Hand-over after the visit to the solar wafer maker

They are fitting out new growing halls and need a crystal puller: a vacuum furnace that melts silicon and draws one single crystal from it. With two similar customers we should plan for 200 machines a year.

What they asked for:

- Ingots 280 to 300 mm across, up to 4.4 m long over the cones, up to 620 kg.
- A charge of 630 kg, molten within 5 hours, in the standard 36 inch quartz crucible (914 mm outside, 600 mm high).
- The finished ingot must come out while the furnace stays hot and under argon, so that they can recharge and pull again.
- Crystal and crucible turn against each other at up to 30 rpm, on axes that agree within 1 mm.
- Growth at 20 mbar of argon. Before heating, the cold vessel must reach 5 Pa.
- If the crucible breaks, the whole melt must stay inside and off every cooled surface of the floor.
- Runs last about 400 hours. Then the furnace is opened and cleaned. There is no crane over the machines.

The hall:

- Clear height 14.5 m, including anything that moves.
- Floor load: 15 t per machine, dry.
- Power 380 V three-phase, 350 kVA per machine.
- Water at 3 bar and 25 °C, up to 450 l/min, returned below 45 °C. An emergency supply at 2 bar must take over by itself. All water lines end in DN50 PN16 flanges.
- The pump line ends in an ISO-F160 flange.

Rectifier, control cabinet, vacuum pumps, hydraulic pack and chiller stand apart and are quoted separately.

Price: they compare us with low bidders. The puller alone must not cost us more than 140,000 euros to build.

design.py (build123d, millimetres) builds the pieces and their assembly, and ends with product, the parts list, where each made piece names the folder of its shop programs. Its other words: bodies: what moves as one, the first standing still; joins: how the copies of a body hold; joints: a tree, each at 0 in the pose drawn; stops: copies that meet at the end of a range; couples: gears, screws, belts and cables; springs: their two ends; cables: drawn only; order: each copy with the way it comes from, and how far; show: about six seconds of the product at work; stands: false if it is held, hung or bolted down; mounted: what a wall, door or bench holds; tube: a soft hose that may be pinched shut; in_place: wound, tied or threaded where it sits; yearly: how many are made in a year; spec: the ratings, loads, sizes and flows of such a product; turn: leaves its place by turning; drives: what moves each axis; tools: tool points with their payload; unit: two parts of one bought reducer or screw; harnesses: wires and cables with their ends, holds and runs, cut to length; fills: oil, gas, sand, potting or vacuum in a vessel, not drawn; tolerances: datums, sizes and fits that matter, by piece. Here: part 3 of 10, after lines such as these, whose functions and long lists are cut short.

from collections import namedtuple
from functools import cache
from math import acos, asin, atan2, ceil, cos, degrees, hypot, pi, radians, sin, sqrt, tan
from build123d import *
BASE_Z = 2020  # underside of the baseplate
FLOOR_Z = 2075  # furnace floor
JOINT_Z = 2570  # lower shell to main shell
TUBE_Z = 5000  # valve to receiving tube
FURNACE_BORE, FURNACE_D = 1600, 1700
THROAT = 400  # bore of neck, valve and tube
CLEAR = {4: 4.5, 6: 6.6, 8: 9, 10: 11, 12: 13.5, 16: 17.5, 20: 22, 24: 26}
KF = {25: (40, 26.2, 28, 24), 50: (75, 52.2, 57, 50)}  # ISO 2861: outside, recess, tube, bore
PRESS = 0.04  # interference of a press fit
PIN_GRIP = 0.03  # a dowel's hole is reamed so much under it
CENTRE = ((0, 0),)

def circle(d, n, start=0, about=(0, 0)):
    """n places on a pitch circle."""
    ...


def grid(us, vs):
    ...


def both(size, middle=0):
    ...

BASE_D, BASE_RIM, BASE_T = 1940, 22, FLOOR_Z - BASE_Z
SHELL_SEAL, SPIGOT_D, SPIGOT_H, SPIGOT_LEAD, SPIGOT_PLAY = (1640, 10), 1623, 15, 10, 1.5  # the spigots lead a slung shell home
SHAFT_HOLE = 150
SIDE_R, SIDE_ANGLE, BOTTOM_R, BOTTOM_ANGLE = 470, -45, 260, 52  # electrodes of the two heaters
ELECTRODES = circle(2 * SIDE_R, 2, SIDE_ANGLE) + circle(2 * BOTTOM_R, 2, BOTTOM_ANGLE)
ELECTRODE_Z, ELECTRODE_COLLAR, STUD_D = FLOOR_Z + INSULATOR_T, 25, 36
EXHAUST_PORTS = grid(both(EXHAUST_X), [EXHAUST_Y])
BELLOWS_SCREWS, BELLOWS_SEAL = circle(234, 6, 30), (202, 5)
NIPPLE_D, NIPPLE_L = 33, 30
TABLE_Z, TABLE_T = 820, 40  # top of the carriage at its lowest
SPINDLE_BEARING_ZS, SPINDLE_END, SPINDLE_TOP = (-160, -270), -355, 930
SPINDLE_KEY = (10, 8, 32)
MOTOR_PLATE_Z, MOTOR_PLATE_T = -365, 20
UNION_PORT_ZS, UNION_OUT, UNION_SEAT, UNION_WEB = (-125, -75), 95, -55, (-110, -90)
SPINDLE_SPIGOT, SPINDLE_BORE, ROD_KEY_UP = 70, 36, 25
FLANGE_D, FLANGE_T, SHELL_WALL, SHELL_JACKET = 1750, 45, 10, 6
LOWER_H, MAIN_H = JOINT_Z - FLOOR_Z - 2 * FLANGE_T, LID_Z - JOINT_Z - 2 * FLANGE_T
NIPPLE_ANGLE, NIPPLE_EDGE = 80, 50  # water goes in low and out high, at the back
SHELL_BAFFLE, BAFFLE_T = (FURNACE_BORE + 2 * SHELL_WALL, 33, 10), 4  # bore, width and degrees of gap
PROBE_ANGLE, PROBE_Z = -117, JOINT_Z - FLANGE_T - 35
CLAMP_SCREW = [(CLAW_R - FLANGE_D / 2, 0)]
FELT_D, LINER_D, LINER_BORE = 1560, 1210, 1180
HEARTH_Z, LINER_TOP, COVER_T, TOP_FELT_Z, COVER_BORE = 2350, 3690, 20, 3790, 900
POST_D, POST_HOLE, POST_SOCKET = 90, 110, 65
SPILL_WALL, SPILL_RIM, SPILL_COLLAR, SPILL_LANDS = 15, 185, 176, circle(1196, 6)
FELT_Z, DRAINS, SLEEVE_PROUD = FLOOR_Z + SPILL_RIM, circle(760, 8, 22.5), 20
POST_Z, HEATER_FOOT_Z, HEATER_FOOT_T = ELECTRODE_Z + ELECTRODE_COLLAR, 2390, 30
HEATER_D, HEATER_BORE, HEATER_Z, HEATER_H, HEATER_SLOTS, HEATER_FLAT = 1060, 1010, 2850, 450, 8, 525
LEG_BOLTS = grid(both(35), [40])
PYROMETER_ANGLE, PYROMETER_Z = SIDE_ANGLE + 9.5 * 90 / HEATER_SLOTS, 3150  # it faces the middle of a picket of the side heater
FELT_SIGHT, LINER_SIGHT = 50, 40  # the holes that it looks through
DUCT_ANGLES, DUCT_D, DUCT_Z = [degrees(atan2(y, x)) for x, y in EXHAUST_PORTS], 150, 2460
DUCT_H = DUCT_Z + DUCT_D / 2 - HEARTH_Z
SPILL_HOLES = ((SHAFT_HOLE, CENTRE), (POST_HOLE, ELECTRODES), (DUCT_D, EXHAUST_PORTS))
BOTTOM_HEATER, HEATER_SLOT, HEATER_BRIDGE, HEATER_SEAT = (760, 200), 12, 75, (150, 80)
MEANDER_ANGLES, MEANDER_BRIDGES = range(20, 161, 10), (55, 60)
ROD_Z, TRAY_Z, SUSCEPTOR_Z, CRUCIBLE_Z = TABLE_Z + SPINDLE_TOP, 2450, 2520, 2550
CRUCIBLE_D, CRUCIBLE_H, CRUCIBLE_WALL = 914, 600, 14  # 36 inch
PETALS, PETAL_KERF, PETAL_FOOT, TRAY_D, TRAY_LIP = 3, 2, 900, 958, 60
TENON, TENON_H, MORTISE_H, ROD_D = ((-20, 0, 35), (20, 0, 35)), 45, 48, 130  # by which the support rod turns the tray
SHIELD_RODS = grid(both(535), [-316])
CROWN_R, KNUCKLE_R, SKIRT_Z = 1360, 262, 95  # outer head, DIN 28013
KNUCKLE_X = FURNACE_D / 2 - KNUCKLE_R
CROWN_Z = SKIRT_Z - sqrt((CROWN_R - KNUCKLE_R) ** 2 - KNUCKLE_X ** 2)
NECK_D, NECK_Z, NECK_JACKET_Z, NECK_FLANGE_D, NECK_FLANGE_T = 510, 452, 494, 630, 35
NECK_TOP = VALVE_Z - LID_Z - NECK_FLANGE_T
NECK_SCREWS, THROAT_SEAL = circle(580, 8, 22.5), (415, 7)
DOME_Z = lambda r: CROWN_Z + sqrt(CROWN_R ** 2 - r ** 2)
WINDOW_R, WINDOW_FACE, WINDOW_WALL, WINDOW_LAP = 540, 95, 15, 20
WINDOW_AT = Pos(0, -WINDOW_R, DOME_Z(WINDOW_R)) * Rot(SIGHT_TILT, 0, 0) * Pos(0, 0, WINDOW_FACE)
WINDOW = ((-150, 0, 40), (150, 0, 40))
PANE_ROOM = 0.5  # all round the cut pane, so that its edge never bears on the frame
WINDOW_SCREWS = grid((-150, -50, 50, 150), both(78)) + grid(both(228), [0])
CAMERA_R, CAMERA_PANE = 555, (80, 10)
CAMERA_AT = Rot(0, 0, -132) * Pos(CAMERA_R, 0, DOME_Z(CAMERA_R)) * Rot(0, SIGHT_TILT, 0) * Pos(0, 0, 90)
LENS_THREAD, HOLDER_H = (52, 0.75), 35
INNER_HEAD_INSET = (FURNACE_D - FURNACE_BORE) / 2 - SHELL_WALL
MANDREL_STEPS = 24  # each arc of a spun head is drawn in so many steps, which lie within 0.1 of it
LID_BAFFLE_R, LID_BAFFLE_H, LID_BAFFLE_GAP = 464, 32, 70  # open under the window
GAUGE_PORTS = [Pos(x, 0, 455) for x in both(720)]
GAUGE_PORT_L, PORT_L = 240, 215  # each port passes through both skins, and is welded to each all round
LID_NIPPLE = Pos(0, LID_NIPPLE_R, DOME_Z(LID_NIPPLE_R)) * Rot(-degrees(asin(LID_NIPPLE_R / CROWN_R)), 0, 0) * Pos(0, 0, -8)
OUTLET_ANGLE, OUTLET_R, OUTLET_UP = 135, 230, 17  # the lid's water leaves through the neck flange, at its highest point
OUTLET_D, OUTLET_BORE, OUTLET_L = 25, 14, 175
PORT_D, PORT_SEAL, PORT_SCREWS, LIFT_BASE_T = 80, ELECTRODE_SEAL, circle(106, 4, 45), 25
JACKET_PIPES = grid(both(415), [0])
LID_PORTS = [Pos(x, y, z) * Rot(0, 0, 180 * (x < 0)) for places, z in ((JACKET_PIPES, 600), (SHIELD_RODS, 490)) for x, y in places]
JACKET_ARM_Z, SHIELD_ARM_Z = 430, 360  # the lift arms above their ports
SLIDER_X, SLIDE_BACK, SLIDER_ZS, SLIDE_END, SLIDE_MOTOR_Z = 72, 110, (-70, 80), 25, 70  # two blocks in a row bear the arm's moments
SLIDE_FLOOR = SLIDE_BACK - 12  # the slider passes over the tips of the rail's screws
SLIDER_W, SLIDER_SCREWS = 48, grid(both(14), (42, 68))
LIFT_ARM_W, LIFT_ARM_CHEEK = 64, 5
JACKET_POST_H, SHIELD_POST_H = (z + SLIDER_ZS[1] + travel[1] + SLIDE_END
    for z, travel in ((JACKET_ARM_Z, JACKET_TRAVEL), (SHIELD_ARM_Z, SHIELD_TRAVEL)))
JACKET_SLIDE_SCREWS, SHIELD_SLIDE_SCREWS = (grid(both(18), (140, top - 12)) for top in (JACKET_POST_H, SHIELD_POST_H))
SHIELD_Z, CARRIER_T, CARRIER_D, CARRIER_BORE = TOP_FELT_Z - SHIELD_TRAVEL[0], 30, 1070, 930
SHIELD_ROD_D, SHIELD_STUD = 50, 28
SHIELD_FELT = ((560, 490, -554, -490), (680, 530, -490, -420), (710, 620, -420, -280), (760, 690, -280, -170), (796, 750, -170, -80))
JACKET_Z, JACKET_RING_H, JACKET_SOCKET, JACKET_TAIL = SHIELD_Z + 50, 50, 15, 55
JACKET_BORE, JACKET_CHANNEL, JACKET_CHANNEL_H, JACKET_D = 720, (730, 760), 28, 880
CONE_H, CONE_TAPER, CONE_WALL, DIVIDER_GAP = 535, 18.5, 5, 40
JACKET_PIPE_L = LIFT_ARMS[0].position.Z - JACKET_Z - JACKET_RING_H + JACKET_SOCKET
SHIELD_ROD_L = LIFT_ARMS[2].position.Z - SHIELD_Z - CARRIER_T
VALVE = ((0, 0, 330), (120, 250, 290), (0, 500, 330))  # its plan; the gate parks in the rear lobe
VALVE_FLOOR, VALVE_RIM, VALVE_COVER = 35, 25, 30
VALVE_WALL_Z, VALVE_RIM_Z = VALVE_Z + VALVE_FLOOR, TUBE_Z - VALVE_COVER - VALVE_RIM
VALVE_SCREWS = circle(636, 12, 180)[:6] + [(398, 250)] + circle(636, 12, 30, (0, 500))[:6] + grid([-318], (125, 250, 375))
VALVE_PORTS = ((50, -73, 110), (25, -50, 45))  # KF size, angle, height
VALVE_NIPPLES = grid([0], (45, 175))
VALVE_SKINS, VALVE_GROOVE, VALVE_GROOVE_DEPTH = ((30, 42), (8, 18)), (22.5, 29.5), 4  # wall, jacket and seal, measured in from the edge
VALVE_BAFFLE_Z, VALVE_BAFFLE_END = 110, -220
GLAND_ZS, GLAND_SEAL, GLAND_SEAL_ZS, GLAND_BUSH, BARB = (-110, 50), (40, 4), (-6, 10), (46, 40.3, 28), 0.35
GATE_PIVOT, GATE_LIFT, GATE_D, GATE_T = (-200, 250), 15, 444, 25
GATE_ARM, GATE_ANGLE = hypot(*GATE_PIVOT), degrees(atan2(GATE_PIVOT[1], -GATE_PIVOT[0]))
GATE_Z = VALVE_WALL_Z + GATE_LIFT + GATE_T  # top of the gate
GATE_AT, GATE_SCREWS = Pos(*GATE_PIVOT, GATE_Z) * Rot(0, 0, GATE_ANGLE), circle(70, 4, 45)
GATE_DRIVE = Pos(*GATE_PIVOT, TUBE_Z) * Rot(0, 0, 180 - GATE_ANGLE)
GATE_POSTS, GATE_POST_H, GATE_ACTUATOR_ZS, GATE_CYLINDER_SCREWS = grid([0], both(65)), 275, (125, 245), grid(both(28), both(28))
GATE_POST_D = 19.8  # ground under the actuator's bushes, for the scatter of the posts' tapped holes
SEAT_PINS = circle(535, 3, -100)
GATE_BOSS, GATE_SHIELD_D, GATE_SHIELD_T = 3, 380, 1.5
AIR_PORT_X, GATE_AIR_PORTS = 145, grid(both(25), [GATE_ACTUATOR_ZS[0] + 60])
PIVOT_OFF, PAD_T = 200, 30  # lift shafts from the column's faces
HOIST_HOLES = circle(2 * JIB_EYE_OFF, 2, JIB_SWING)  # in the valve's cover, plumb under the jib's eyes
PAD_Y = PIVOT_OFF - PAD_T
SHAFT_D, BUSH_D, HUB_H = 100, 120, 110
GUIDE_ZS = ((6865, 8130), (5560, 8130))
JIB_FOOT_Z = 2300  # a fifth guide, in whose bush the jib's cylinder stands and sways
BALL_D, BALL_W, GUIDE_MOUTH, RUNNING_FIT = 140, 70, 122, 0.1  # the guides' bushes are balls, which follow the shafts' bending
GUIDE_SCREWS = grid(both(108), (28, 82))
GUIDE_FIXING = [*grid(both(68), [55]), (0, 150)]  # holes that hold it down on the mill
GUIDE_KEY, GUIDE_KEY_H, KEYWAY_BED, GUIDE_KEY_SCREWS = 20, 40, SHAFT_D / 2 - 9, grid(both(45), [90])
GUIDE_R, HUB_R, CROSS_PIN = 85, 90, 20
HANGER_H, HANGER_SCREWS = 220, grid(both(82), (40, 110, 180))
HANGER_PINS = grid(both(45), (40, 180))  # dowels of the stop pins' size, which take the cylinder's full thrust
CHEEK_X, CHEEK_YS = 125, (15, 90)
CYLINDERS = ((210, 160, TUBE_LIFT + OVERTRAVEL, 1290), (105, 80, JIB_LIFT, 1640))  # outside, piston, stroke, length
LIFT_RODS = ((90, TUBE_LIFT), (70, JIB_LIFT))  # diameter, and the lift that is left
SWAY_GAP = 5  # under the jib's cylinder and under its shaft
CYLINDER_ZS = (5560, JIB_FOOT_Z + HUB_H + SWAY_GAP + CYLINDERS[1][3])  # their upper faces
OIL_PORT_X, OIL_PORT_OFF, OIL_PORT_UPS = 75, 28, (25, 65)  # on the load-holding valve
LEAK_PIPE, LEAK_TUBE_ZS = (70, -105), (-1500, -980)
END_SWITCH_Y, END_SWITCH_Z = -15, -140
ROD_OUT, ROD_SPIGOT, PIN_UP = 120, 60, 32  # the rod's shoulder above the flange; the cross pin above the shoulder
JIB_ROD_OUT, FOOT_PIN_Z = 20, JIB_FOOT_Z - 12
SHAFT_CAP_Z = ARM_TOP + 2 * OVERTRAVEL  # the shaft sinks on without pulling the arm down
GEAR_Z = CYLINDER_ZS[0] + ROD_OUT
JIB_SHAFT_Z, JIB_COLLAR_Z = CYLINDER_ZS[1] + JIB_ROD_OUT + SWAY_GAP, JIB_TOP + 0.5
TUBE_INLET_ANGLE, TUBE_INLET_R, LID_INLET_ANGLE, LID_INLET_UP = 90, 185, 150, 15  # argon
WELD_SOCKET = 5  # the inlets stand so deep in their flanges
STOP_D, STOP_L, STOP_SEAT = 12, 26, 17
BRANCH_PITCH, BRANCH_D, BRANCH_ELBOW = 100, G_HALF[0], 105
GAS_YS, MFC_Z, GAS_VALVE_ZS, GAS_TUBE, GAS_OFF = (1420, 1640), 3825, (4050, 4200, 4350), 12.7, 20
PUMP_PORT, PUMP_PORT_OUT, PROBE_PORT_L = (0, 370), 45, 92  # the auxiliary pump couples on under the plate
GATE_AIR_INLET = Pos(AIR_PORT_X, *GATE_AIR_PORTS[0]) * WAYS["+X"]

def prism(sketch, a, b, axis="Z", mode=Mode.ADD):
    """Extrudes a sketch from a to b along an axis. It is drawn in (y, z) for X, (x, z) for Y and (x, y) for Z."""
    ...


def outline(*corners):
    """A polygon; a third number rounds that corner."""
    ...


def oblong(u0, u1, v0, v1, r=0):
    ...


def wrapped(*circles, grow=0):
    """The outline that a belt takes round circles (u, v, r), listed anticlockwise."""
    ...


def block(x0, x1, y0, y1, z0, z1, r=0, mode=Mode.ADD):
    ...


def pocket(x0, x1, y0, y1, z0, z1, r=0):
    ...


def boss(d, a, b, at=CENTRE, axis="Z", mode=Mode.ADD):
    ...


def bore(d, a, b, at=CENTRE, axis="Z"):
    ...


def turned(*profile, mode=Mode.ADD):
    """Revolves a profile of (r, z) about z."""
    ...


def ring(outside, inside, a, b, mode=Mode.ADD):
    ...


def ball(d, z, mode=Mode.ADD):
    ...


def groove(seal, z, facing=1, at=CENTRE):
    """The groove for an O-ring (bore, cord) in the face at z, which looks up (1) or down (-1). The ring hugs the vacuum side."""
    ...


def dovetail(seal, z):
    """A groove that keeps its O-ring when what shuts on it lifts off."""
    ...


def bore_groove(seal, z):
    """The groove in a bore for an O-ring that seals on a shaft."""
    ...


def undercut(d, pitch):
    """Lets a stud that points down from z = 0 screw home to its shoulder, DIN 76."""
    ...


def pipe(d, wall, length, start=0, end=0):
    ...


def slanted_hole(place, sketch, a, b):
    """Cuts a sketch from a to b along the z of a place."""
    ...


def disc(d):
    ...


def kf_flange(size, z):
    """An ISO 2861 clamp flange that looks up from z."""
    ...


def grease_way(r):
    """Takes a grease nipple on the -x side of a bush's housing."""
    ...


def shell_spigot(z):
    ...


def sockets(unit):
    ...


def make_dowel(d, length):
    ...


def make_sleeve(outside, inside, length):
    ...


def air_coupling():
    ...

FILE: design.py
def make_water_union_rotor():
    with BuildPart() as part:
        ring(44, 30, MOTOR_PLATE_Z - SPINDLE_END + UNION_SEAT, 0)
        ring(40, 30, 0, 25)
    return part.part


def make_bellows_flange():
    with BuildPart() as part:
        ring(256, 160, 0, 25)
        groove(BELLOWS_SEAL, 0, -1)
        bore(CLEAR[8], 0, 25, BELLOWS_SCREWS)
    return part.part


def make_crucible_bellows():
    return make_sleeve(205, 160, BASE_Z - TABLE_Z - 50)


# ---- Shells and hot zone


def make_foot_flange():
    recess = SPIGOT_D / 2 + SPIGOT_PLAY
    with BuildPart() as part:
        ring(FLANGE_D, FURNACE_BORE, 0, FLANGE_T)
        chamfer(part.edges().filter_by(GeomType.CIRCLE).sort_by(SortBy.RADIUS)[-2:], 2)
        turned((0, 0), (recess + 2, 0), (recess, 2), (recess, SPIGOT_H + 1), (0, SPIGOT_H + 1), mode=Mode.SUBTRACT)
    return part.part


def make_seat_flange():
    with BuildPart() as part:
        ring(FLANGE_D, FURNACE_BORE, -FLANGE_T, 0)
        chamfer(part.edges().filter_by(GeomType.CIRCLE).sort_by(SortBy.RADIUS)[-2:], 2)
        shell_spigot(0)
        groove(SHELL_SEAL, 0)
    return part.part


def radial(angle, z):
    """A place on the pull axis whose z points outward."""
    return Rot(0, 0, angle) * Pos(0, 0, z) * Rot(0, 90, 0)


def rolled_shell(outside, wall, height, *ports):
    """Ports are (diameter, angle, z)."""
    with BuildPart() as part:
        pipe(outside, wall, height)
        for d, angle, z in ports:
            slanted_hole(radial(angle, z), disc(d), 0, outside)
    return part.part


def water_ports(height, angle=NIPPLE_ANGLE):
    return [(NIPPLE_D, angle, z) for z in (NIPPLE_EDGE, height - NIPPLE_EDGE)]


def baffle(inside, width, gap):
    """A ring in a water jacket, open on +x. The gaps lie front and back in turn, so that the water sweeps the whole wall."""
    with BuildPart() as part:
        revolve(Plane.XZ.rotated((0, 0, gap / 2)) * oblong(inside / 2, inside / 2 + width, 0, BAFFLE_T), Axis.Z, 360 - gap)
    return part.part


def make_shell_baffle():
    return baffle(*SHELL_BAFFLE)


def make_lower_wall():
    return rolled_shell(FURNACE_BORE + 2 * SHELL_WALL, SHELL_WALL, LOWER_H, (KF[25][2], PROBE_ANGLE, PROBE_Z - FLOOR_Z - FLANGE_T))


def make_lower_jacket():
    return rolled_shell(FURNACE_D, SHELL_JACKET, LOWER_H, (KF[25][2], PROBE_ANGLE, PROBE_Z - FLOOR_Z - FLANGE_T), *water_ports(LOWER_H))


def pyrometer_hole(d=PORT_D, foot=JOINT_Z + FLANGE_T):
    return d, PYROMETER_ANGLE, PYROMETER_Z - foot


def make_main_wall():
    return rolled_shell(FURNACE_BORE + 2 * SHELL_WALL, SHELL_WALL, MAIN_H, pyrometer_hole())


def make_main_jacket():
    return rolled_shell(FURNACE_D, SHELL_JACKET, MAIN_H, pyrometer_hole(), *water_ports(MAIN_H))


def kf_port(size, length):
    """A weld stub under an ISO 2861 flange at z = 0."""
    with BuildPart() as part:
        ring(*KF[size][2:], -length, -3)
        kf_flange(size, 0)
    return part.part


def make_probe_port():
    return kf_port(25, PROBE_PORT_L)


def claw(heel):
    """Its nose bears on a flange at z = 0, its heel so much lower."""
    with BuildPart() as part:
        prism(outline((-18, 0), (32, 0), (32, -heel), (44, -heel), (44, 16), (-10, 16), (-18, 8)), -15, 15, "Y")
        bore(CLEAR[12], 0, 16, CLAMP_SCREW)
    return part.part


def make_shell_claw():
    return claw(FLANGE_T + BASE_T - BASE_RIM)


def make_shell_lug():
    """Takes the claw of what stands on its shell, and a sling when the main shell is lifted."""
    top, back = FLANGE_T - BASE_T + BASE_RIM, (FURNACE_D - FLANGE_D) / 2
    with BuildPart() as part:
        prism(outline((back, 0), (back, -70), (20, -70), (50, -35), (50, top), (0, top), (0, 0)), -25, 25, "Y")
        bore(12, top - 28, top, CLAMP_SCREW)
        bore(24, -25, 25, [(4, -36)], "Y")
    return part.part


def make_bottom_felt():
    """Lies on the spill tray; a leak runs down through its drains."""
    height = HEARTH_Z - FELT_Z
    with BuildPart() as part:
        boss(FELT_D, 0, height)
        bore(SPILL_COLLAR + 1, 0, height, [*CENTRE, *ELECTRODES])
        bore(DUCT_D, 0, height, EXHAUST_PORTS)
        bore(60, 0, height, DRAINS)
    return part.part


def spill_basin():
    r = FELT_D / 2 - SPILL_WALL
    with BuildSketch(mode=Mode.PRIVATE) as sketch:
        Circle(r)
        with Locations(*CENTRE, *ELECTRODES, *EXHAUST_PORTS):
            Circle(SPILL_COLLAR / 2, mode=Mode.SUBTRACT)
        fillet([corner for corner in sketch.vertices() if abs(hypot(corner.X, corner.Y) - r) < 0.001 and corner.Y > DUCT_D], 26)
        with Locations(*SPILL_LANDS):
            Circle(25, mode=Mode.SUBTRACT)
    return sketch.sketch


def make_spill_tray():
    """Covers the water-cooled floor, and holds a whole charge: 280 litres, 710 kg of melt."""
    with BuildPart() as part:
        boss(FELT_D, 0, SPILL_RIM)
        prism(spill_basin(), SPILL_WALL, SPILL_RIM, mode=Mode.SUBTRACT)
        for hole, places in SPILL_HOLES:
            bore(hole, 0, SPILL_RIM, places)
    return part.part


def make_shaft_sleeve():
    """Stands on a collar of the tray, and keeps a leak off shaft or electrode."""
    return make_sleeve(SPILL_COLLAR, SHAFT_HOLE, HEARTH_Z + SLEEVE_PROUD - FELT_Z)


def make_lower_liner():
    return rolled_shell(LINER_D, (LINER_D - LINER_BORE) / 2, JOINT_Z - HEARTH_Z, *[(DUCT_D - 10, angle, DUCT_Z - HEARTH_Z) for angle in DUCT_ANGLES])


def ducts():
    """The gas turns down here to the floor ports."""
    return [wrapped((x, y, DUCT_D / 2), (x / 2, y / 2, DUCT_D / 2)) for x, y in EXHAUST_PORTS]


def make_lower_felt():
    with BuildPart() as part:
        ring(FELT_D, LINER_D + 2, 0, JOINT_Z - HEARTH_Z)
        for duct in ducts():
            prism(duct, 0, DUCT_H, mode=Mode.SUBTRACT)
    return part.part


def make_main_liner():
    return rolled_shell(LINER_D, (LINER_D - LINER_BORE) / 2, LINER_TOP - JOINT_Z, pyrometer_hole(LINER_SIGHT, JOINT_Z))


def make_main_felt():
    return rolled_shell(FELT_D, (FELT_D - LINER_D - 2) / 2, LINER_TOP - JOINT_Z, pyrometer_hole(FELT_SIGHT, JOINT_Z))


def make_top_cover():
    with BuildPart() as part:
        ring(FELT_D, COVER_BORE, 0, COVER_T)
        ring(LINER_BORE - 2, LINER_BORE - 40, -8, 0)
    return part.part


def make_top_felt():
    return make_sleeve(FELT_D, COVER_BORE, TOP_FELT_Z - LINER_TOP - COVER_T)


def make_heater_post():
    height = HEATER_FOOT_Z - POST_Z
    with BuildPart() as part:
        boss(POST_D, 0, height)
        bore(STUD_D, 0, POST_SOCKET)
        bore(STUD_D, height - POST_SOCKET, height)
    return part.part


def graphite_bolt(d, length, head):
    with BuildPart() as part:
        boss(d, -length, 0)
        boss(head, 0, 16)
        pocket(-head, head, -3, 3, 10, 16)
    return part.part


def make_heater_bolt():
    return graphite_bolt(STUD_D, 80, 70)


def make_leg_bolt():
    return graphite_bolt(20, 50, 38)


def meander_slots():
    outside, inside = (d / 2 for d in BOTTOM_HEATER)
    reaches = (inside + MEANDER_BRIDGES[0], outside + 10), (inside - 10, outside - MEANDER_BRIDGES[1])
    return [wrapped(*[(*polar(r, half + angle), HEATER_SLOT / 2) for r in reaches[k % 2]])
            for half in (0, 180) for k, angle in enumerate(MEANDER_ANGLES)]


def make_bottom_heater():
    """Two meanders in parallel, from post to post: 22 milliohms hot, 90 kW at 45 V."""
    with BuildPart() as part:
        ring(*BOTTOM_HEATER, 0, HEATER_FOOT_T)
        for slot in meander_slots():
            prism(slot, 0, HEATER_FOOT_T, mode=Mode.SUBTRACT)
        bore(STUD_D + 2, 0, HEATER_FOOT_T, circle(2 * BOTTOM_R, 2))
    return part.part


def make_heater_leg():
    t, face, seat = HEATER_FOOT_T, HEATER_FLAT - SIDE_R, HEATER_Z - HEATER_FOOT_Z
    with BuildPart() as part:
        prism(outline((-50, 0), (face + t, 0), (face + t, seat + 75), (face, seat + 75), (face, t, 10), (-50, t)), -70, 70, "Y")
        bore(STUD_D + 2, 0, t)
        bore(CLEAR[20], face, face + t, [(y, seat + z) for y, z in LEG_BOLTS], "X")
    return part.part


def make_side_heater():
    """A picket fence: slots from below and above lead the current up and down round each half. 20 milliohms hot, 180 kW at 60 V."""
    with BuildPart() as part:
        ring(HEATER_D, HEATER_BORE, 0, HEATER_H)
        for start, z in ((0, HEATER_BRIDGE), (90 / HEATER_SLOTS, -HEATER_BRIDGE)):
            with Locations((0, 0, HEATER_H / 2 + z)), PolarLocations(HEATER_BORE / 2, 2 * HEATER_SLOTS, start):
                Box(80, HEATER_SLOT, HEATER_H, mode=Mode.SUBTRACT)
        with PolarLocations(HEATER_FLAT + 20, 2):
            Box(40, HEATER_SEAT[0], 2 * HEATER_SEAT[1], mode=Mode.SUBTRACT)
        bore(20, -HEATER_D, HEATER_D, LEG_BOLTS, "X")
    return part.part


def rod_keyway():
    return wrapped(*[(x, 0, SPINDLE_KEY[0] / 2) for x in (0, SPINDLE_SPIGOT / 2 + 4)])


def make_support_rod():
    with BuildPart() as part:
        boss(ROD_D, 0, TRAY_Z - ROD_Z)
        prism(wrapped(*TENON), 0, TRAY_Z - ROD_Z + TENON_H)
        bore(SPINDLE_SPIGOT, 0, 95)
        prism(rod_keyway(), 0, 2 * ROD_KEY_UP, mode=Mode.SUBTRACT)
    return part.part


def mortise():
    return wrapped(*TENON, grow=0.1)


def make_crucible_tray():
    seat = SUSCEPTOR_Z - TRAY_Z
    with BuildPart() as part:
        turned((0, 0), (120, 0), (TRAY_D / 2, seat - 25), (TRAY_D / 2, seat + TRAY_LIP), (0, seat + TRAY_LIP))
        prism(mortise(), 0, MORTISE_H, mode=Mode.SUBTRACT)
        bore(PETAL_FOOT + 1, seat, seat + TRAY_LIP)
    return part.part


def susceptor_bowl():
    floor, inside, foot = CRUCIBLE_Z - SUSCEPTOR_Z, CRUCIBLE_D / 2 + 1, PETAL_FOOT / 2
    with BuildPart() as part:
        turned((0, 0), (foot, 0), (foot, TRAY_LIP + 5), (inside + 22, TRAY_LIP + 100), (inside + 22, CRUCIBLE_H), (inside, CRUCIBLE_H),
               (inside, floor + 69, 160), (153, floor), (0, floor))
    return part.part


def petal_cuts():
    """The two sawn faces of a petal; they look away from it."""
    return [Plane((0, 0, 0), z_dir=polar(1, side * (90 + 180 / PETALS))).offset(-PETAL_KERF / 2) for side in both(1)]


def make_susceptor_petal():
    """The petals part as they cool on the quartz, or as a heel of melt freezes, and are lifted off it one by one."""
    with BuildPart() as part:
        add(susceptor_bowl())
        for cut in petal_cuts():
            split(bisect_by=cut, keep=Keep.BOTTOM)
    return part.part


def make_crucible():
    r, t = CRUCIBLE_D / 2, CRUCIBLE_WALL
    with BuildPart() as part:
        turned((0, 0), (150, 0), (r, 70, 160), (r, CRUCIBLE_H), (r - t, CRUCIBLE_H), (r - t, 81, 160 - t), (148, t), (0, t))
    return part.part


# ---- Lid, its lifts and the isolation valve


def head_line(depth):
    """The meridian of a torispherical head that lies so deep under the lid's outside, from its crown to its foot."""
    blend, crown = degrees(acos(KNUCKLE_X / (CROWN_R - KNUCKLE_R))), 85
    with BuildLine(mode=Mode.PRIVATE) as line:
        for centre, r, start, end in (((0, CROWN_Z), CROWN_R, crown, blend), ((KNUCKLE_X, SKIRT_Z), KNUCKLE_R, blend, 0)):
            Polyline(*[Vector(centre) + polar(r - depth, start + (end - start) * k / MANDREL_STEPS) for k in range(MANDREL_STEPS + 1)])
        Line((FURNACE_D / 2 - depth, SKIRT_Z), (FURNACE_D / 2 - depth, FLANGE_T))
    return line.wire()


def dished_head(inset, wall, neck):
    """A head that lies inset under the lid's outside, with the holes for its ports."""
    outside, inside = head_line(inset), head_line(inset + wall)
    with BuildSketch(mode=Mode.PRIVATE) as section:
        with BuildLine():
            add([outside, inside])
            for end in (0, 1):
                Line(outside @ end, inside @ end)
        make_face()
    revolve(Plane.XZ.rotated((0, 0, 75)) * section.sketch, Axis.Z)
    bore(neck, SKIRT_Z, CROWN_R)
    slanted_hole(WINDOW_AT, wrapped(*WINDOW, grow=WINDOW_WALL), -250, 0)
    for port in (*LID_PORTS, *GAUGE_PORTS, CAMERA_AT):
        slanted_hole(port, disc(PORT_D), -300, 0)


def make_inner_head():
    with BuildPart() as part:
        dished_head(INNER_HEAD_INSET, SHELL_WALL, THROAT + 2 * SHELL_WALL)
    return part.part


def make_outer_head():
    with BuildPart() as part:
        dished_head(0, SHELL_JACKET, NECK_D)
        slanted_hole(LID_NIPPLE, disc(NIPPLE_D), -5, 20)
    return part.part


def make_lid_baffle():
    """Stands between the heads, and leads the water from the back round to the window and back along the neck."""
    with BuildPart() as part:
        section = oblong(LID_BAFFLE_R, LID_BAFFLE_R + BAFFLE_T, 0, LID_BAFFLE_H)
        revolve(Plane.XZ.rotated((0, 0, LID_BAFFLE_GAP / 2)) * section, Axis.Z, 360 - LID_BAFFLE_GAP)
    return part.part


def make_neck_wall():
    return rolled_shell(THROAT + 2 * SHELL_WALL, SHELL_WALL, NECK_TOP - NECK_Z)


def make_neck_jacket():
    return rolled_shell(NECK_D, SHELL_JACKET, NECK_TOP - NECK_JACKET_Z)


def make_neck_flange():
    with BuildPart() as part:
        ring(NECK_FLANGE_D, THROAT, 0, NECK_FLANGE_T)
        slanted_hole(radial(LID_INLET_ANGLE, LID_INLET_UP), disc(GAS_TUBE), 0, NECK_FLANGE_D)
        bore(OUTLET_BORE + 6, 0, OUTLET_UP + 8, [polar(OUTLET_R, OUTLET_ANGLE)])
        slanted_hole(radial(OUTLET_ANGLE, OUTLET_UP), disc(OUTLET_BORE), OUTLET_R, NECK_FLANGE_D)
        slanted_hole(radial(OUTLET_ANGLE, OUTLET_UP), disc(OUTLET_D), NECK_FLANGE_D / 2 - WELD_SOCKET, NECK_FLANGE_D)
        groove(THROAT_SEAL, NECK_FLANGE_T)
        bore(CLEAR[12], 0, NECK_FLANGE_T, NECK_SCREWS)
    return part.part


def make_neck_outlet():
    with BuildPart() as part:
        ring(OUTLET_D, OUTLET_BORE, 0, OUTLET_L)
        ring(BRANCH_D, OUTLET_BORE, 0, OUTLET_L + 14)
    return part.part


def make_lid_rib():
    root, tip = NECK_D / 2, 700
    with BuildPart() as part:
        prism(outline((root, 300), (tip, 300), (tip, DOME_Z(tip) + 25), (root + 70, NECK_TOP - 15), (root, NECK_TOP - 15)), -10, 10)
        bore(2 * CROWN_R, -10, 10, [(0, CROWN_Z)])
        bore(30, -10, 10, [(345, 560)])  # for slings, while the valve is off
    return part.part


def make_window_nozzle():
    with BuildPart() as part:
        prism(wrapped(*WINDOW, grow=WINDOW_WALL), -WINDOW_FACE - 75, 0)
        prism(wrapped(*WINDOW, grow=52), -28, 0)
        prism(wrapped(*WINDOW), -WINDOW_FACE - 75, 0, mode=Mode.SUBTRACT)
        bore(8, -22, 0, WINDOW_SCREWS)
    return part.part


def make_window_gasket():
    with BuildPart() as part:
        prism(wrapped(*WINDOW, grow=WINDOW_LAP), 0, 2)
        prism(wrapped(*WINDOW, grow=4), 0, 2, mode=Mode.SUBTRACT)
    return part.part

def make_window_pane():
    with BuildPart() as part:
        prism(wrapped(*WINDOW, grow=WINDOW_LAP), 0, 15)
    return part.part


def make_window_frame():
    with BuildPart() as part:
        prism(wrapped(*WINDOW, grow=50), 0, 30)
        prism(wrapped(*WINDOW, grow=24), 30, 50)
        prism(wrapped(*WINDOW, grow=WINDOW_LAP + PANE_ROOM), 0, 18.2, mode=Mode.SUBTRACT)
        prism(wrapped(*WINDOW), 0, 50, mode=Mode.SUBTRACT)
        bore(CLEAR[8], 0, 30, WINDOW_SCREWS)
    return part.part


def make_lid_port():
    with BuildPart() as part:
        ring(PORT_D, 56, -PORT_L, 0)
        ring(130, 56, -12, 0)
        groove(PORT_SEAL, 0)
        bore(CLEAR[8], -12, 0, PORT_SCREWS)
    return part.part


def round_pane(d, thickness):
    with BuildPart() as part:
        boss(d, 0, thickness)
    return part.part


def make_camera_pane():
    return round_pane(*CAMERA_PANE)


def pane_cushion(d, thickness):
    """Keeps a pane's edge and outer face off the metal."""
    with BuildPart() as part:
        ring(d + 4, d - 24, 0, thickness + 2)
        bore(d + 0.2, 0, thickness)
    return part.part


def make_camera_cushion():
    return pane_cushion(*CAMERA_PANE)


def make_camera_holder():
    with BuildPart() as part:
        ring(130, LENS_THREAD[0], 0, HOLDER_H)
        bore(CAMERA_PANE[0] + 4.1, 0, CAMERA_PANE[1] + 2)
        bore(8, 0, 22, PORT_SCREWS)
    return part.part


def make_camera():
    with BuildPart() as part:
        turned((0, -15), (26, -15), (26, 0), (31, 0), (31, 165), (26, 175), (0, 175))
        boss(24, -115, 0, [(0, 155)], "Y")
        sockets("Camera")
    return part.part


def make_pyrometer():
    """Reads the side heater from behind, where neither ingot, shield nor cooling jacket comes into its view"""
    with BuildPart() as part:
        turned((0, -15), (26, -15), (26, 0), (30, 0), (30, 14), (20, 14), (20, 75, 3), (0, 75))
        sockets("Pyrometer")
    return part.part


def make_gauge_port():
    _, _, tube, inside = KF[50]
    with BuildPart() as part:
        ring(PORT_D, inside, -GAUGE_PORT_L, -16)
        ring(tube, inside, -16, -3)
        kf_flange(50, 0)
    return part.part


def make_lift_base():
    with BuildPart() as part:
        prism(outline((-65, -65, 60), (SLIDE_BACK + 75, -58, 8), (SLIDE_BACK + 75, 58, 8), (-65, 65, 60)), 0, LIFT_BASE_T)
        bore(SHIELD_ROD_D + 6, 0, LIFT_BASE_T)
        bore(8, 0, 20, PORT_SCREWS)
    return part.part


def make_jacket_post():
    with BuildPart() as part:
        block(SLIDE_BACK, SLIDE_BACK + 70, -55, 55, LIFT_BASE_T, JACKET_POST_H, 8)
        pocket(SLIDE_BACK + 4, SLIDE_BACK + 66, -51, 51, LIFT_BASE_T, JACKET_POST_H, 4)
        bore(60, SLIDE_BACK, SLIDE_BACK + 70, [(0, SLIDE_MOTOR_Z)], "X")
        bore(CLEAR[6], SLIDE_BACK, SLIDE_BACK + 4, JACKET_SLIDE_SCREWS, "X")
        bore(12, SLIDE_BACK + 4, SLIDE_BACK + 70, JACKET_SLIDE_SCREWS, "X")
    return part.part


def make_shield_post():
    with BuildPart() as part:
        prism(outline((-45, LIFT_BASE_T), (45, LIFT_BASE_T), (45, 110), (30, 160), (30, SHIELD_POST_H), (-30, SHIELD_POST_H), (-30, 160), (-45, 110)),
              SLIDE_BACK, SLIDE_BACK + 15, "X")
        bore(60, SLIDE_BACK, SLIDE_BACK + 15, [(0, SLIDE_MOTOR_Z)], "X")
        bore(CLEAR[6], SLIDE_BACK, SLIDE_BACK + 15, SHIELD_SLIDE_SCREWS, "X")
    return part.part


def make_slide(arm_z, travel, screws):
    """A U rail with its ball screw, end blocks and right-angle gear motor."""
    low, high = (arm_z + z + end for z, end in zip(SLIDER_ZS, travel))
    with BuildPart() as part:
        block(SLIDER_X + 6, SLIDE_BACK, -30, 30, LIFT_BASE_T, high + SLIDE_END)
        pocket(SLIDER_X, SLIDE_FLOOR, *both(SLIDER_W / 2), low, high)
        boss(12, low, high, [(90, 0)])
        boss(58, SLIDE_BACK, SLIDE_BACK + 78, [(0, SLIDE_MOTOR_Z)], "X")
        bore(6, SLIDE_FLOOR, SLIDE_BACK, screws, "X")
        sockets("Jacket slide")
    return part.part


def make_slider():
    with BuildPart() as part:
        block(SLIDER_X, SLIDE_FLOOR - 0.03, *both(SLIDER_W / 2 - 0.03), *SLIDER_ZS)
        bore(12.1, *SLIDER_ZS, [(90, 0)])
        bore(6, SLIDER_X, SLIDER_X + 14, SLIDER_SCREWS, "X")
    return part.part


def make_lift_arm():
    """Two cheeks embrace the slider and take the rod's moment; the screws only hold the arm on."""
    half, tip = LIFT_ARM_W / 2, SLIDER_X + LIFT_ARM_CHEEK
    with BuildPart() as part:
        boss(110, 0, 25)
        block(0, SLIDER_X, -half, half, 0, 25)
        fillet(part.edges().filter_by(Axis.Z).filter_by_position(Axis.X, 40, 55), 10)
        block(SLIDER_X - 14, tip, -half, half, 0, SLIDER_ZS[1])
        pocket(SLIDER_X, tip, *both(SLIDER_W / 2), 0, SLIDER_ZS[1])
        bore(24.2, 0, 25)
        bore(32, 0, 2.3)  # for the rod's seal
        bore(CLEAR[6], SLIDER_X - 14, SLIDER_X, SLIDER_SCREWS, "X")
    return part.part


def make_jacket_bellows():
    return make_sleeve(105, 70, JACKET_ARM_Z - LIFT_BASE_T)


def make_shield_bellows():
    return make_sleeve(105, 70, SHIELD_ARM_Z - LIFT_BASE_T)


def make_jacket_pipe():
    """Its shoulder lands on the lift arm, outside the seal's recess."""
    with BuildPart() as part:
        ring(30, 14, -JACKET_PIPE_L, 0)
        ring(40, 14, JACKET_SOCKET - JACKET_PIPE_L, 0)
        ring(24, 14, 0, JACKET_TAIL)
        ring(BRANCH_D, 14, 0, JACKET_TAIL + 14)
    return part.part


def make_jacket_ring():
    floor = JACKET_RING_H - JACKET_SOCKET
    with BuildPart() as part:
        ring(JACKET_D, JACKET_BORE, 0, JACKET_RING_H)
        bore(30, floor, JACKET_RING_H, JACKET_PIPES)
        bore(14, 12, floor, JACKET_PIPES)
        ring(*JACKET_CHANNEL[::-1], 0, JACKET_CHANNEL_H, Mode.SUBTRACT)
        for x, _ in JACKET_PIPES:  # cross drillings into the channel, plugged outside
            bore(12, *sorted((0.9 * x, 1.1 * x)), [(0, 20)], "X")
    return part.part


def make_jacket_plug():
    return make_dowel(12, 10)


def on_cone(mouth, z, out=0):
    """A point (r, z) of the cone whose bore is mouth at z = 0, or of the surface that lies out from it."""
    return mouth / 2 + out / cos(radians(CONE_TAPER)) + z * tan(radians(CONE_TAPER)), z


def cone_line(mouth, floor):
    """The inside of a cone as it is spun: with a floor, and with stock at its rim."""
    with BuildLine(mode=Mode.PRIVATE) as line:
        FilletPolyline((100, floor), on_cone(mouth, floor), on_cone(mouth, 10), radius=2 * CONE_WALL)
    return line.wire()


def make_jacket_inner_cone():
    with BuildPart() as part:
        turned(*[on_cone(JACKET_BORE, z, out) for z, out in ((-CONE_H, 0), (-CONE_H, CONE_WALL), (0, CONE_WALL), (0, 0))])
    return part.part


def make_jacket_outer_cone():
    mouth, (throat, _), under = JACKET_CHANNEL[1], on_cone(JACKET_BORE, -CONE_H), -CONE_H - CONE_WALL
    with BuildPart() as part:
        turned((throat, under), (*on_cone(mouth, under, CONE_WALL), 3 * CONE_WALL), on_cone(mouth, 0, CONE_WALL), on_cone(mouth, 0),
               (*on_cone(mouth, -CONE_H), 2 * CONE_WALL), (throat, -CONE_H))
    return part.part


def make_jacket_divider():
    """Two of them send the water down one half of the jacket and up the other."""
    outer, foot, top, play = JACKET_CHANNEL[1], DIVIDER_GAP - CONE_H, JACKET_CHANNEL_H - 1, -0.5
    root, tip = on_cone(JACKET_BORE, 0, CONE_WALL), on_cone(outer, 0, play)
    with BuildPart() as part:
        prism(outline(on_cone(JACKET_BORE, foot, CONE_WALL), on_cone(outer, foot, play), tip, (tip[0], top), (root[0], top), root), *both(BAFFLE_T / 2))
    return part.part


def make_shield_rod():
    """The shield hangs behind the two rods, and bends each with 210 N m."""
    with BuildPart() as part:
        boss(SHIELD_ROD_D, -SHIELD_ROD_L, 0)
        boss(24, -SHIELD_ROD_L - SHIELD_STUD, 52)
        ring(24, 19.5, -SHIELD_ROD_L - 6, -SHIELD_ROD_L, Mode.SUBTRACT)  # thread relief
    return part.part


def make_shield_carrier():
    """While the crystal grows it lies on the top felt, back from its edge and out of sight of the heater."""
    (left, y), (right, _), hoop = *SHIELD_RODS, (0, 0, CARRIER_D / 2)
    with BuildPart() as part:
        prism(wrapped(hoop, (left, y, 50), hoop, (right, y, 50)), 0, CARRIER_T)
        bore(CARRIER_BORE, 0, CARRIER_T)
        bore(24, 0, CARRIER_T, SHIELD_RODS)
    return part.part


def make_heat_shield():
    ledge, neck, top = SHIELD_FELT[0][2], CARRIER_BORE / 2 - 2, CARRIER_T + 20
    with BuildPart() as part:
        turned((185, -590), (240, -590, 30), (350, -530, 40), (440, 0), (neck, 0), (neck, CARRIER_T), (neck + 32, CARRIER_T), (neck + 32, top),
               (446, top), (446, 35), (428, 35), (428, 0), (339, -522, 28), (282, ledge), (237, ledge), (237, -578), (185, -578))
    return part.part


def make_shield_felt():
    """Stepped, to stand between the shield and its liner."""
    with BuildPart() as part:
        for outside, inside, foot, top in SHIELD_FELT:
            ring(outside, inside, foot, top)
    return part.part


def make_shield_liner():
    with BuildPart() as part:
        turned((200, -578), (211, -578), (411, 35), (400, 35))
    return part.part


def make_valve_floor():
    with BuildPart() as part:
        prism(wrapped(*VALVE), 0, VALVE_FLOOR)
        bore(THROAT, 0, VALVE_FLOOR)
        dovetail(THROAT_SEAL, VALVE_FLOOR)
        bore(12, 0, 27, NECK_SCREWS)
    return part.part


def valve_plan(outer, inner):
    """A band between two distances from the valve's edge."""
    with BuildSketch(mode=Mode.PRIVATE) as sketch:
        add(wrapped(*VALVE, grow=-outer))
        add(wrapped(*VALVE, grow=-inner), mode=Mode.SUBTRACT)
    return sketch.sketch


def valve_skin(outer, inner):
    prism(valve_plan(outer, inner), 0, VALVE_RIM_Z - VALVE_WALL_Z)
    for size, angle, z in VALVE_PORTS:
        slanted_hole(radial(angle, z), disc(KF[size][2]), 0, THROAT)


def make_valve_wall():
    with BuildPart() as part:
        valve_skin(*VALVE_SKINS[0])
    return part.part


def make_valve_jacket():
    with BuildPart() as part:
        valve_skin(*VALVE_SKINS[1])
        bore(NIPPLE_D, 600, 900, VALVE_NIPPLES, "Y")
    return part.part


def make_valve_baffle():
    """Lies between the two nipples, and is open at the front."""
    (wall, _), (_, jacket) = VALVE_SKINS
    with BuildPart() as part:
        prism(valve_plan(jacket + 1, wall), *both(BAFFLE_T / 2))
        pocket(*both(THROAT), -THROAT, VALVE_BAFFLE_END, *both(BAFFLE_T))
    return part.part


def make_kf50_port():
    return kf_port(50, 65)


def make_valve_rim():
    with BuildPart() as part:
        prism(valve_plan(0, VALVE_SKINS[0][1]), 0, VALVE_RIM)
        prism(valve_plan(*VALVE_GROOVE), VALVE_RIM - VALVE_GROOVE_DEPTH, VALVE_RIM, mode=Mode.SUBTRACT)
        bore(8, VALVE_RIM - 16, VALVE_RIM, VALVE_SCREWS)
    return part.part


def make_valve_seal():
    with BuildPart() as part:
        prism(valve_plan(VALVE_GROOVE[1] - 5, VALVE_GROOVE[1]), 0, 5)
    return part.part


def make_valve_cover():
    posts = [tuple((GATE_DRIVE * Pos(*p)).position)[:2] for p in GATE_POSTS]
    with BuildPart() as part:
        prism(wrapped(*VALVE), -VALVE_COVER, 0)
        bore(THROAT, -VALVE_COVER, 0)
        dovetail(THROAT_SEAL, 0)
        bore(60, -VALVE_COVER, 0, [GATE_PIVOT])
        bore(CLEAR[8], -VALVE_COVER, 0, VALVE_SCREWS)
        bore(12, -25, 0, SEAT_PINS + posts)
        bore(16, -25, 0, HOIST_HOLES)  # swivel hoist rings are screwed in here when the jib takes the lid
    return part.part


def make_seat_pin():
    """Three of them lead the tube's foot onto its seal."""
    with BuildPart() as part:
        turned((0, -18), (6, -18), (6, 0), (12, 0), (12, 65), (5, 100), (0, 100))
        undercut(12, 1.75)
    return part.part


def make_gate_gland():
    (foot, top), (seat, _, length) = GLAND_ZS, GLAND_BUSH
    with BuildPart() as part:
        ring(60, 40.5, foot, 0)
        ring(80, 40.5, 0, top)
        for z in (foot, top - length):
            bore(seat - 2 * PRESS, z, z + length)
        for z in (foot + length / 2, top - length / 2):
            ring(seat + 3 * BARB, seat - 1, *both(2.2, z), Mode.SUBTRACT)
        for z in GLAND_SEAL_ZS:
            bore_groove(GLAND_SEAL, z)
    return part.part


def make_gland_bush():
    """Its barb snaps into a groove of the gland, and keeps it there when heat has eased the press."""
    outside, _, length = GLAND_BUSH
    low, high = both(2, length / 2)
    with BuildPart() as part:
        add(make_sleeve(*GLAND_BUSH))
        turned((outside / 2, low), (outside / 2 + BARB, low + 1.5), (outside / 2 + BARB, high - 1.5), (outside / 2, high))
    return part.part


def gate_disc():
    with BuildPart() as part:
        turned((0, -GATE_T), (GATE_D / 2, -GATE_T), (GATE_D / 2, -10), (80, 0), (0, 0))
        boss(56, -GATE_T - GATE_BOSS, -GATE_T)
    return part.part


def make_gate():
    with BuildPart() as part:
        add(gate_disc())
        bore(10, -21, 0, GATE_SCREWS)
        bore(6, -GATE_T - GATE_BOSS, -9)
    return part.part


def make_gate_shield():
    """A bright sheet that hangs in the throat under the shut gate, and keeps the furnace's radiation off it and its seal"""
    with BuildPart() as part:
        boss(GATE_SHIELD_D, 0, GATE_SHIELD_T)
        bore(CLEAR[6], 0, GATE_SHIELD_T)
    return part.part


def make_gate_arm():
    with BuildPart() as part:
        prism(wrapped((0, 0, 45), (GATE_ARM, 0, 52)), 0, 20)
        bore(30, 0, 20)
        bore(CLEAR[10], 0, 20, [(GATE_ARM + x, y) for x, y in GATE_SCREWS])
    return part.part


def make_gate_spindle():
    top = TUBE_Z + GATE_ACTUATOR_ZS[0] - 10 - GATE_Z
    with BuildPart() as part:
        boss(30, 0, top + 60)
        boss(40, 20, top)
    return part.part


def make_gate_post():
    with BuildPart() as part:
        boss(12, -18, 0)
        boss(GATE_POST_D, 0, GATE_POST_H)
        undercut(12, 1.75)
        bore(8, GATE_POST_H - 22, GATE_POST_H)
    return part.part


def make_gate_actuator():
    low, high = GATE_ACTUATOR_ZS
    with BuildPart() as part:
        block(-45, 100, -90, 90, low, high, 12)
        block(100, 130, -45, 45, low + 40, low + 80, 3)  # its solenoid valve
        boss(16, 130, AIR_PORT_X, GATE_AIR_PORTS, "X")
        add(GATE_AIR_INLET * air_coupling())
        bore(20.1, low, high, GATE_POSTS)
        bore(50.1, low, low + 80)
        bore(16, high - 22, high)
        sockets("Gate actuator")
    return part.part


def make_gate_yoke():
    with BuildPart() as part:
        block(-42, 42, -80, 80, 0, 15, 12)
        bore(30, 0, 15)
        bore(CLEAR[8], 0, 15, GATE_POSTS + GATE_CYLINDER_SCREWS)
    return part.part


def make_gate_cylinder():
    with BuildPart() as part:
        block(-38, 38, -38, 38, 0, 40, 8)
        boss(72, 40, 270)
        block(-38, 38, -38, 38, 270, 310, 8)
        boss(30, 310, 380)
        block(38, 64, -16, 16, 5, 95, 3)  # its solenoid valve
        boss(8, 95, 294, [(46, 0)])
        boss(12, 38, 52, [(0, 290)], "X")
        boss(16, 64, 79, [(0, 40)], "X")
        bore(20.1, 0, 200)
        bore(63, 200 - GATE_LIFT, 230)
        bore(8, 0, 18, GATE_CYLINDER_SCREWS)
        sockets("Gate cylinder")
    return part.part


def make_gate_cylinder_rod():
    piston = GATE_POST_H + 15 + 200 - GATE_ACTUATOR_ZS[1]
    with BuildPart() as part:
        boss(16, -20, 0)
        boss(20, 0, piston)
        boss(62.9, piston, piston + 30)
    return part.part


# ---- Lifts, swing arm and jib


def make_guide_pad():
    with BuildPart() as part:
        prism(oblong(-140, 140, -10, HUB_H + 10, 8), 0, PAD_T, "Y")
        bore(16, 0, PAD_T, GUIDE_SCREWS, "Y")
    return part.part


def make_hanger_pad():
    with BuildPart() as part:
        prism(oblong(-140, 140, 0, HANGER_H, 8), 0, PAD_T, "Y")
        bore(16, 0, PAD_T, HANGER_SCREWS, "Y")
        bore(STOP_D - PIN_GRIP, 0, STOP_L / 2, HANGER_PINS, "Y")
    return part.part


def entry_slot(inset=0):
    """A guide's bush goes down it on edge, and is then turned flat."""
    return oblong(*both(BALL_W / 2 + 1 - inset), *both(BALL_D / 2 + 1 - inset), 11 - inset)


def make_shaft_guide():
    r, foot = GUIDE_R, PAD_Y - 30
    with BuildPart() as part:
        prism(outline((-r, 0), (r, 0), (r, foot, 10), (130, foot), (130, PAD_Y), (-130, PAD_Y), (-130, foot), (-r, foot, 10)), 0, HUB_H)
        boss(2 * r, 0, HUB_H)
        bore(GUIDE_MOUTH, 0, HUB_H)
        ball(BALL_D, HUB_H / 2, Mode.SUBTRACT)
        prism(entry_slot(), HUB_H / 2, HUB_H, mode=Mode.SUBTRACT)
        bore(CLEAR[16], foot, PAD_Y, GUIDE_SCREWS, "Y")
        bore(10, 0, 28, GUIDE_KEY_SCREWS)
        bore(CLEAR[8], 0, HUB_H, GUIDE_FIXING)
        grease_way(r)
    return part.part


def make_guide_bush():
    """It tilts in its guide, so that the bent shaft bears on its whole length"""
    with BuildPart() as part:
        ring(2 * BALL_D, SHAFT_D + RUNNING_FIT, *both(BALL_W / 2))
        ball(BALL_D - RUNNING_FIT, 0, Mode.INTERSECT)
        chamfer(part.edges().filter_by(GeomType.CIRCLE).sort_by(SortBy.RADIUS)[:2], 1)
        ring(BALL_D, BALL_D - 4, -3, 3, Mode.SUBTRACT)  # the two grooves spread the grease
        bore(SHAFT_D + 3, -3, 3)
        bore(5, -BALL_D, 0, axis="X")
    return part.part


def make_shaft_bush():
    """It bears on a land in its middle and opens toward both ends, so that the bent shaft does not ride on its edges."""
    outside, land, mouth, (low, high) = (BUSH_D + 1.5 * PRESS) / 2, SHAFT_D / 2 + 0.1, SHAFT_D / 2 + 0.8, both(18, HUB_H / 2)
    with BuildPart() as part:
        turned((mouth, 0), (outside - 1.5, 0), (outside, 1.5), (outside, HUB_H - 1.5), (outside - 1.5, HUB_H), (mouth, HUB_H), (land, high), (land, low))
        bore(SHAFT_D + 3, *both(3, HUB_H / 2))  # spreads the grease
        bore(5, -BUSH_D, 0, [(0, HUB_H / 2)], "X")
    return part.part


def make_guide_key():
    """Runs in the shaft's keyway, so that the shaft and its gear rise without turning"""
    half, tip = GUIDE_KEY / 2 - 0.05, KEYWAY_BED + 1.5
    with BuildPart() as part:
        prism(outline((-half, tip), (half, tip), (half, 65, 9), (62, 65), (62, 110), (-62, 110), (-62, 65), (-half, 65, 9)), 0, GUIDE_KEY_H)
        bore(CLEAR[10], 0, GUIDE_KEY_H, GUIDE_KEY_SCREWS)
        bore(18, 0, GUIDE_KEY_H / 2, GUIDE_KEY_SCREWS)
    return part.part


def make_hanger_plate():
    with BuildPart() as part:
        prism(oblong(-150, 150, 0, HANGER_H, 8), 0, 30, "Y")
        bore(CLEAR[16], 0, 30, HANGER_SCREWS, "Y")
        bore(STOP_D - PIN_GRIP, 0, 30, HANGER_PINS, "Y")
    return part.part


def make_hanger_cheek():
    back = PAD_Y - 30
    with BuildPart() as part:
        prism(outline((-12, 0), (back, 0), (back, HANGER_H - 20), (back - 20, HANGER_H - 20), (-12, 45)), -15, 15, "X")
        bore(16, 0, 38, grid([0], CHEEK_YS))
    return part.part


def lift_cylinder(k, name):
    """The lower port leads under the piston, the upper one by a pipe to the rod's side."""
    outside, piston, stroke, length = CYLINDERS[k]
    y, (low, high) = outside / 2 + OIL_PORT_OFF, (z - length for z in OIL_PORT_UPS)
    boss(outside, -length, 0)
    block(-40, 40, 0, y + 28, -length, high + 25, 4)
    block(-18, 18, 0, y + 18, -125, -87, 4)
    boss(16, high, -100, [(0, y)])
    boss(20, 0, OIL_PORT_X, grid([y], (low, high)), "X")
    boss(18, 0, outside / 2 + 22, grid([END_SWITCH_Y], (END_SWITCH_Z, END_SWITCH_Z - stroke)), "X")
    bore(piston, -180 - stroke, -100)
    bore(LIFT_RODS[k][0] + RUNNING_FIT, -100, 0)
    bore(8, 0, OIL_PORT_X, grid([y], (low, high)), "X")
    bore(10, -6, y + 6, grid([0], (low, -106)), "Y")
    bore(12, low - 8, -180 - stroke)
    bore(12, high - 8, -98, [(0, y)])
    sockets(name)


def make_tube_cylinder():
    """A pipe leads the oil that passes the rod's seal into a catch tube."""
    low, high = LEAK_TUBE_ZS
    with BuildPart() as part:
        block(-145, 145, -115, 115, -50, 0, 20)
        boss(12, high, -50, [LEAK_PIPE])
        boss(30, low, high, [LEAK_PIPE])
        prism(wrapped((0, 0, 20), (*LEAK_PIPE, 20)), high - 20, high)
        lift_cylinder(0, "Tube cylinder")
        bore(CLEAR[16], -50, 0, grid(both(CHEEK_X), CHEEK_YS))
        bore(26, -50, -25, grid(both(CHEEK_X), CHEEK_YS))
    return part.part


def make_jib_cylinder():
    """Its foot stands in a guide's bush; the oblong collar keeps it from turning, and a pin from lifting out"""
    collar, pin = (z - CYLINDER_ZS[1] for z in (JIB_FOOT_Z + (HUB_H + BALL_W) / 2, FOOT_PIN_Z))
    r, tip = SHAFT_D / 2, pin - PIN_UP
    with BuildPart() as part:
        lift_cylinder(1, "Jib cylinder")
        prism(entry_slot(2), collar, -CYLINDERS[1][3])
        turned((0, tip), (r - 1.5, tip), (r, tip + 4), (r, collar), (r + 8, collar), (r + 8, -CYLINDERS[1][3]), (0, -CYLINDERS[1][3]))
        bore(CROSS_PIN - PIN_GRIP, -SHAFT_D, SHAFT_D, [(0, pin)], "X")
    return part.part


def lift_rod(k, out):
    piston, (rod, lift) = CYLINDERS[k][1], LIFT_RODS[k]
    boss(piston - RUNNING_FIT, -180 - lift, -100 - lift)
    boss(rod, -100 - lift, out)


def make_tube_cylinder_rod():
    with BuildPart() as part:
        lift_rod(0, ROD_OUT)
        boss(ROD_SPIGOT - RUNNING_FIT, ROD_OUT, ROD_OUT + 65)
        bore(CROSS_PIN, -50, 50, [(0, ROD_OUT + PIN_UP)], "X")
    return part.part


def make_jib_cylinder_rod():
    """It pushes through a ball, and follows the shaft's foot, which swings 23 under the rated load. The pin only keeps it in"""
    middle = JIB_ROD_OUT + SWAY_GAP + PIN_UP
    with BuildPart() as part:
        lift_rod(1, JIB_ROD_OUT)
        boss(45, JIB_ROD_OUT, middle)
        ball(ROD_SPIGOT - RUNNING_FIT / 2, middle)
        bore(CROSS_PIN + 2, -50, 50, [(0, middle)], "X")
    return part.part


def lift_keyway(k):
    foot = GUIDE_ZS[k][0] - (GEAR_Z, JIB_SHAFT_Z)[k] - LIFT_RODS[k][1]
    return wrapped((0, foot - GUIDE_KEY_H - 10, GUIDE_KEY / 2), (0, foot + CYLINDERS[k][2] + 10, GUIDE_KEY / 2))


def lift_shaft(k, length, socket, pins):
    r = SHAFT_D / 2
    turned((0, 0), (r - 1.5, 0), (r, 4), (r, length - 4), (r - 1.5, length), (0, length))
    bore(ROD_SPIGOT, 0, socket)
    bore(CROSS_PIN - PIN_GRIP, -SHAFT_D, SHAFT_D, grid([0], pins), "X")
    prism(lift_keyway(k), KEYWAY_BED, SHAFT_D, "Y", Mode.SUBTRACT)


def make_tube_lift_shaft():
    length = SHAFT_CAP_Z - GEAR_Z
    with BuildPart() as part:
        lift_shaft(0, length, 70, [PIN_UP])
        bore(16, length - 40, length)
    return part.part
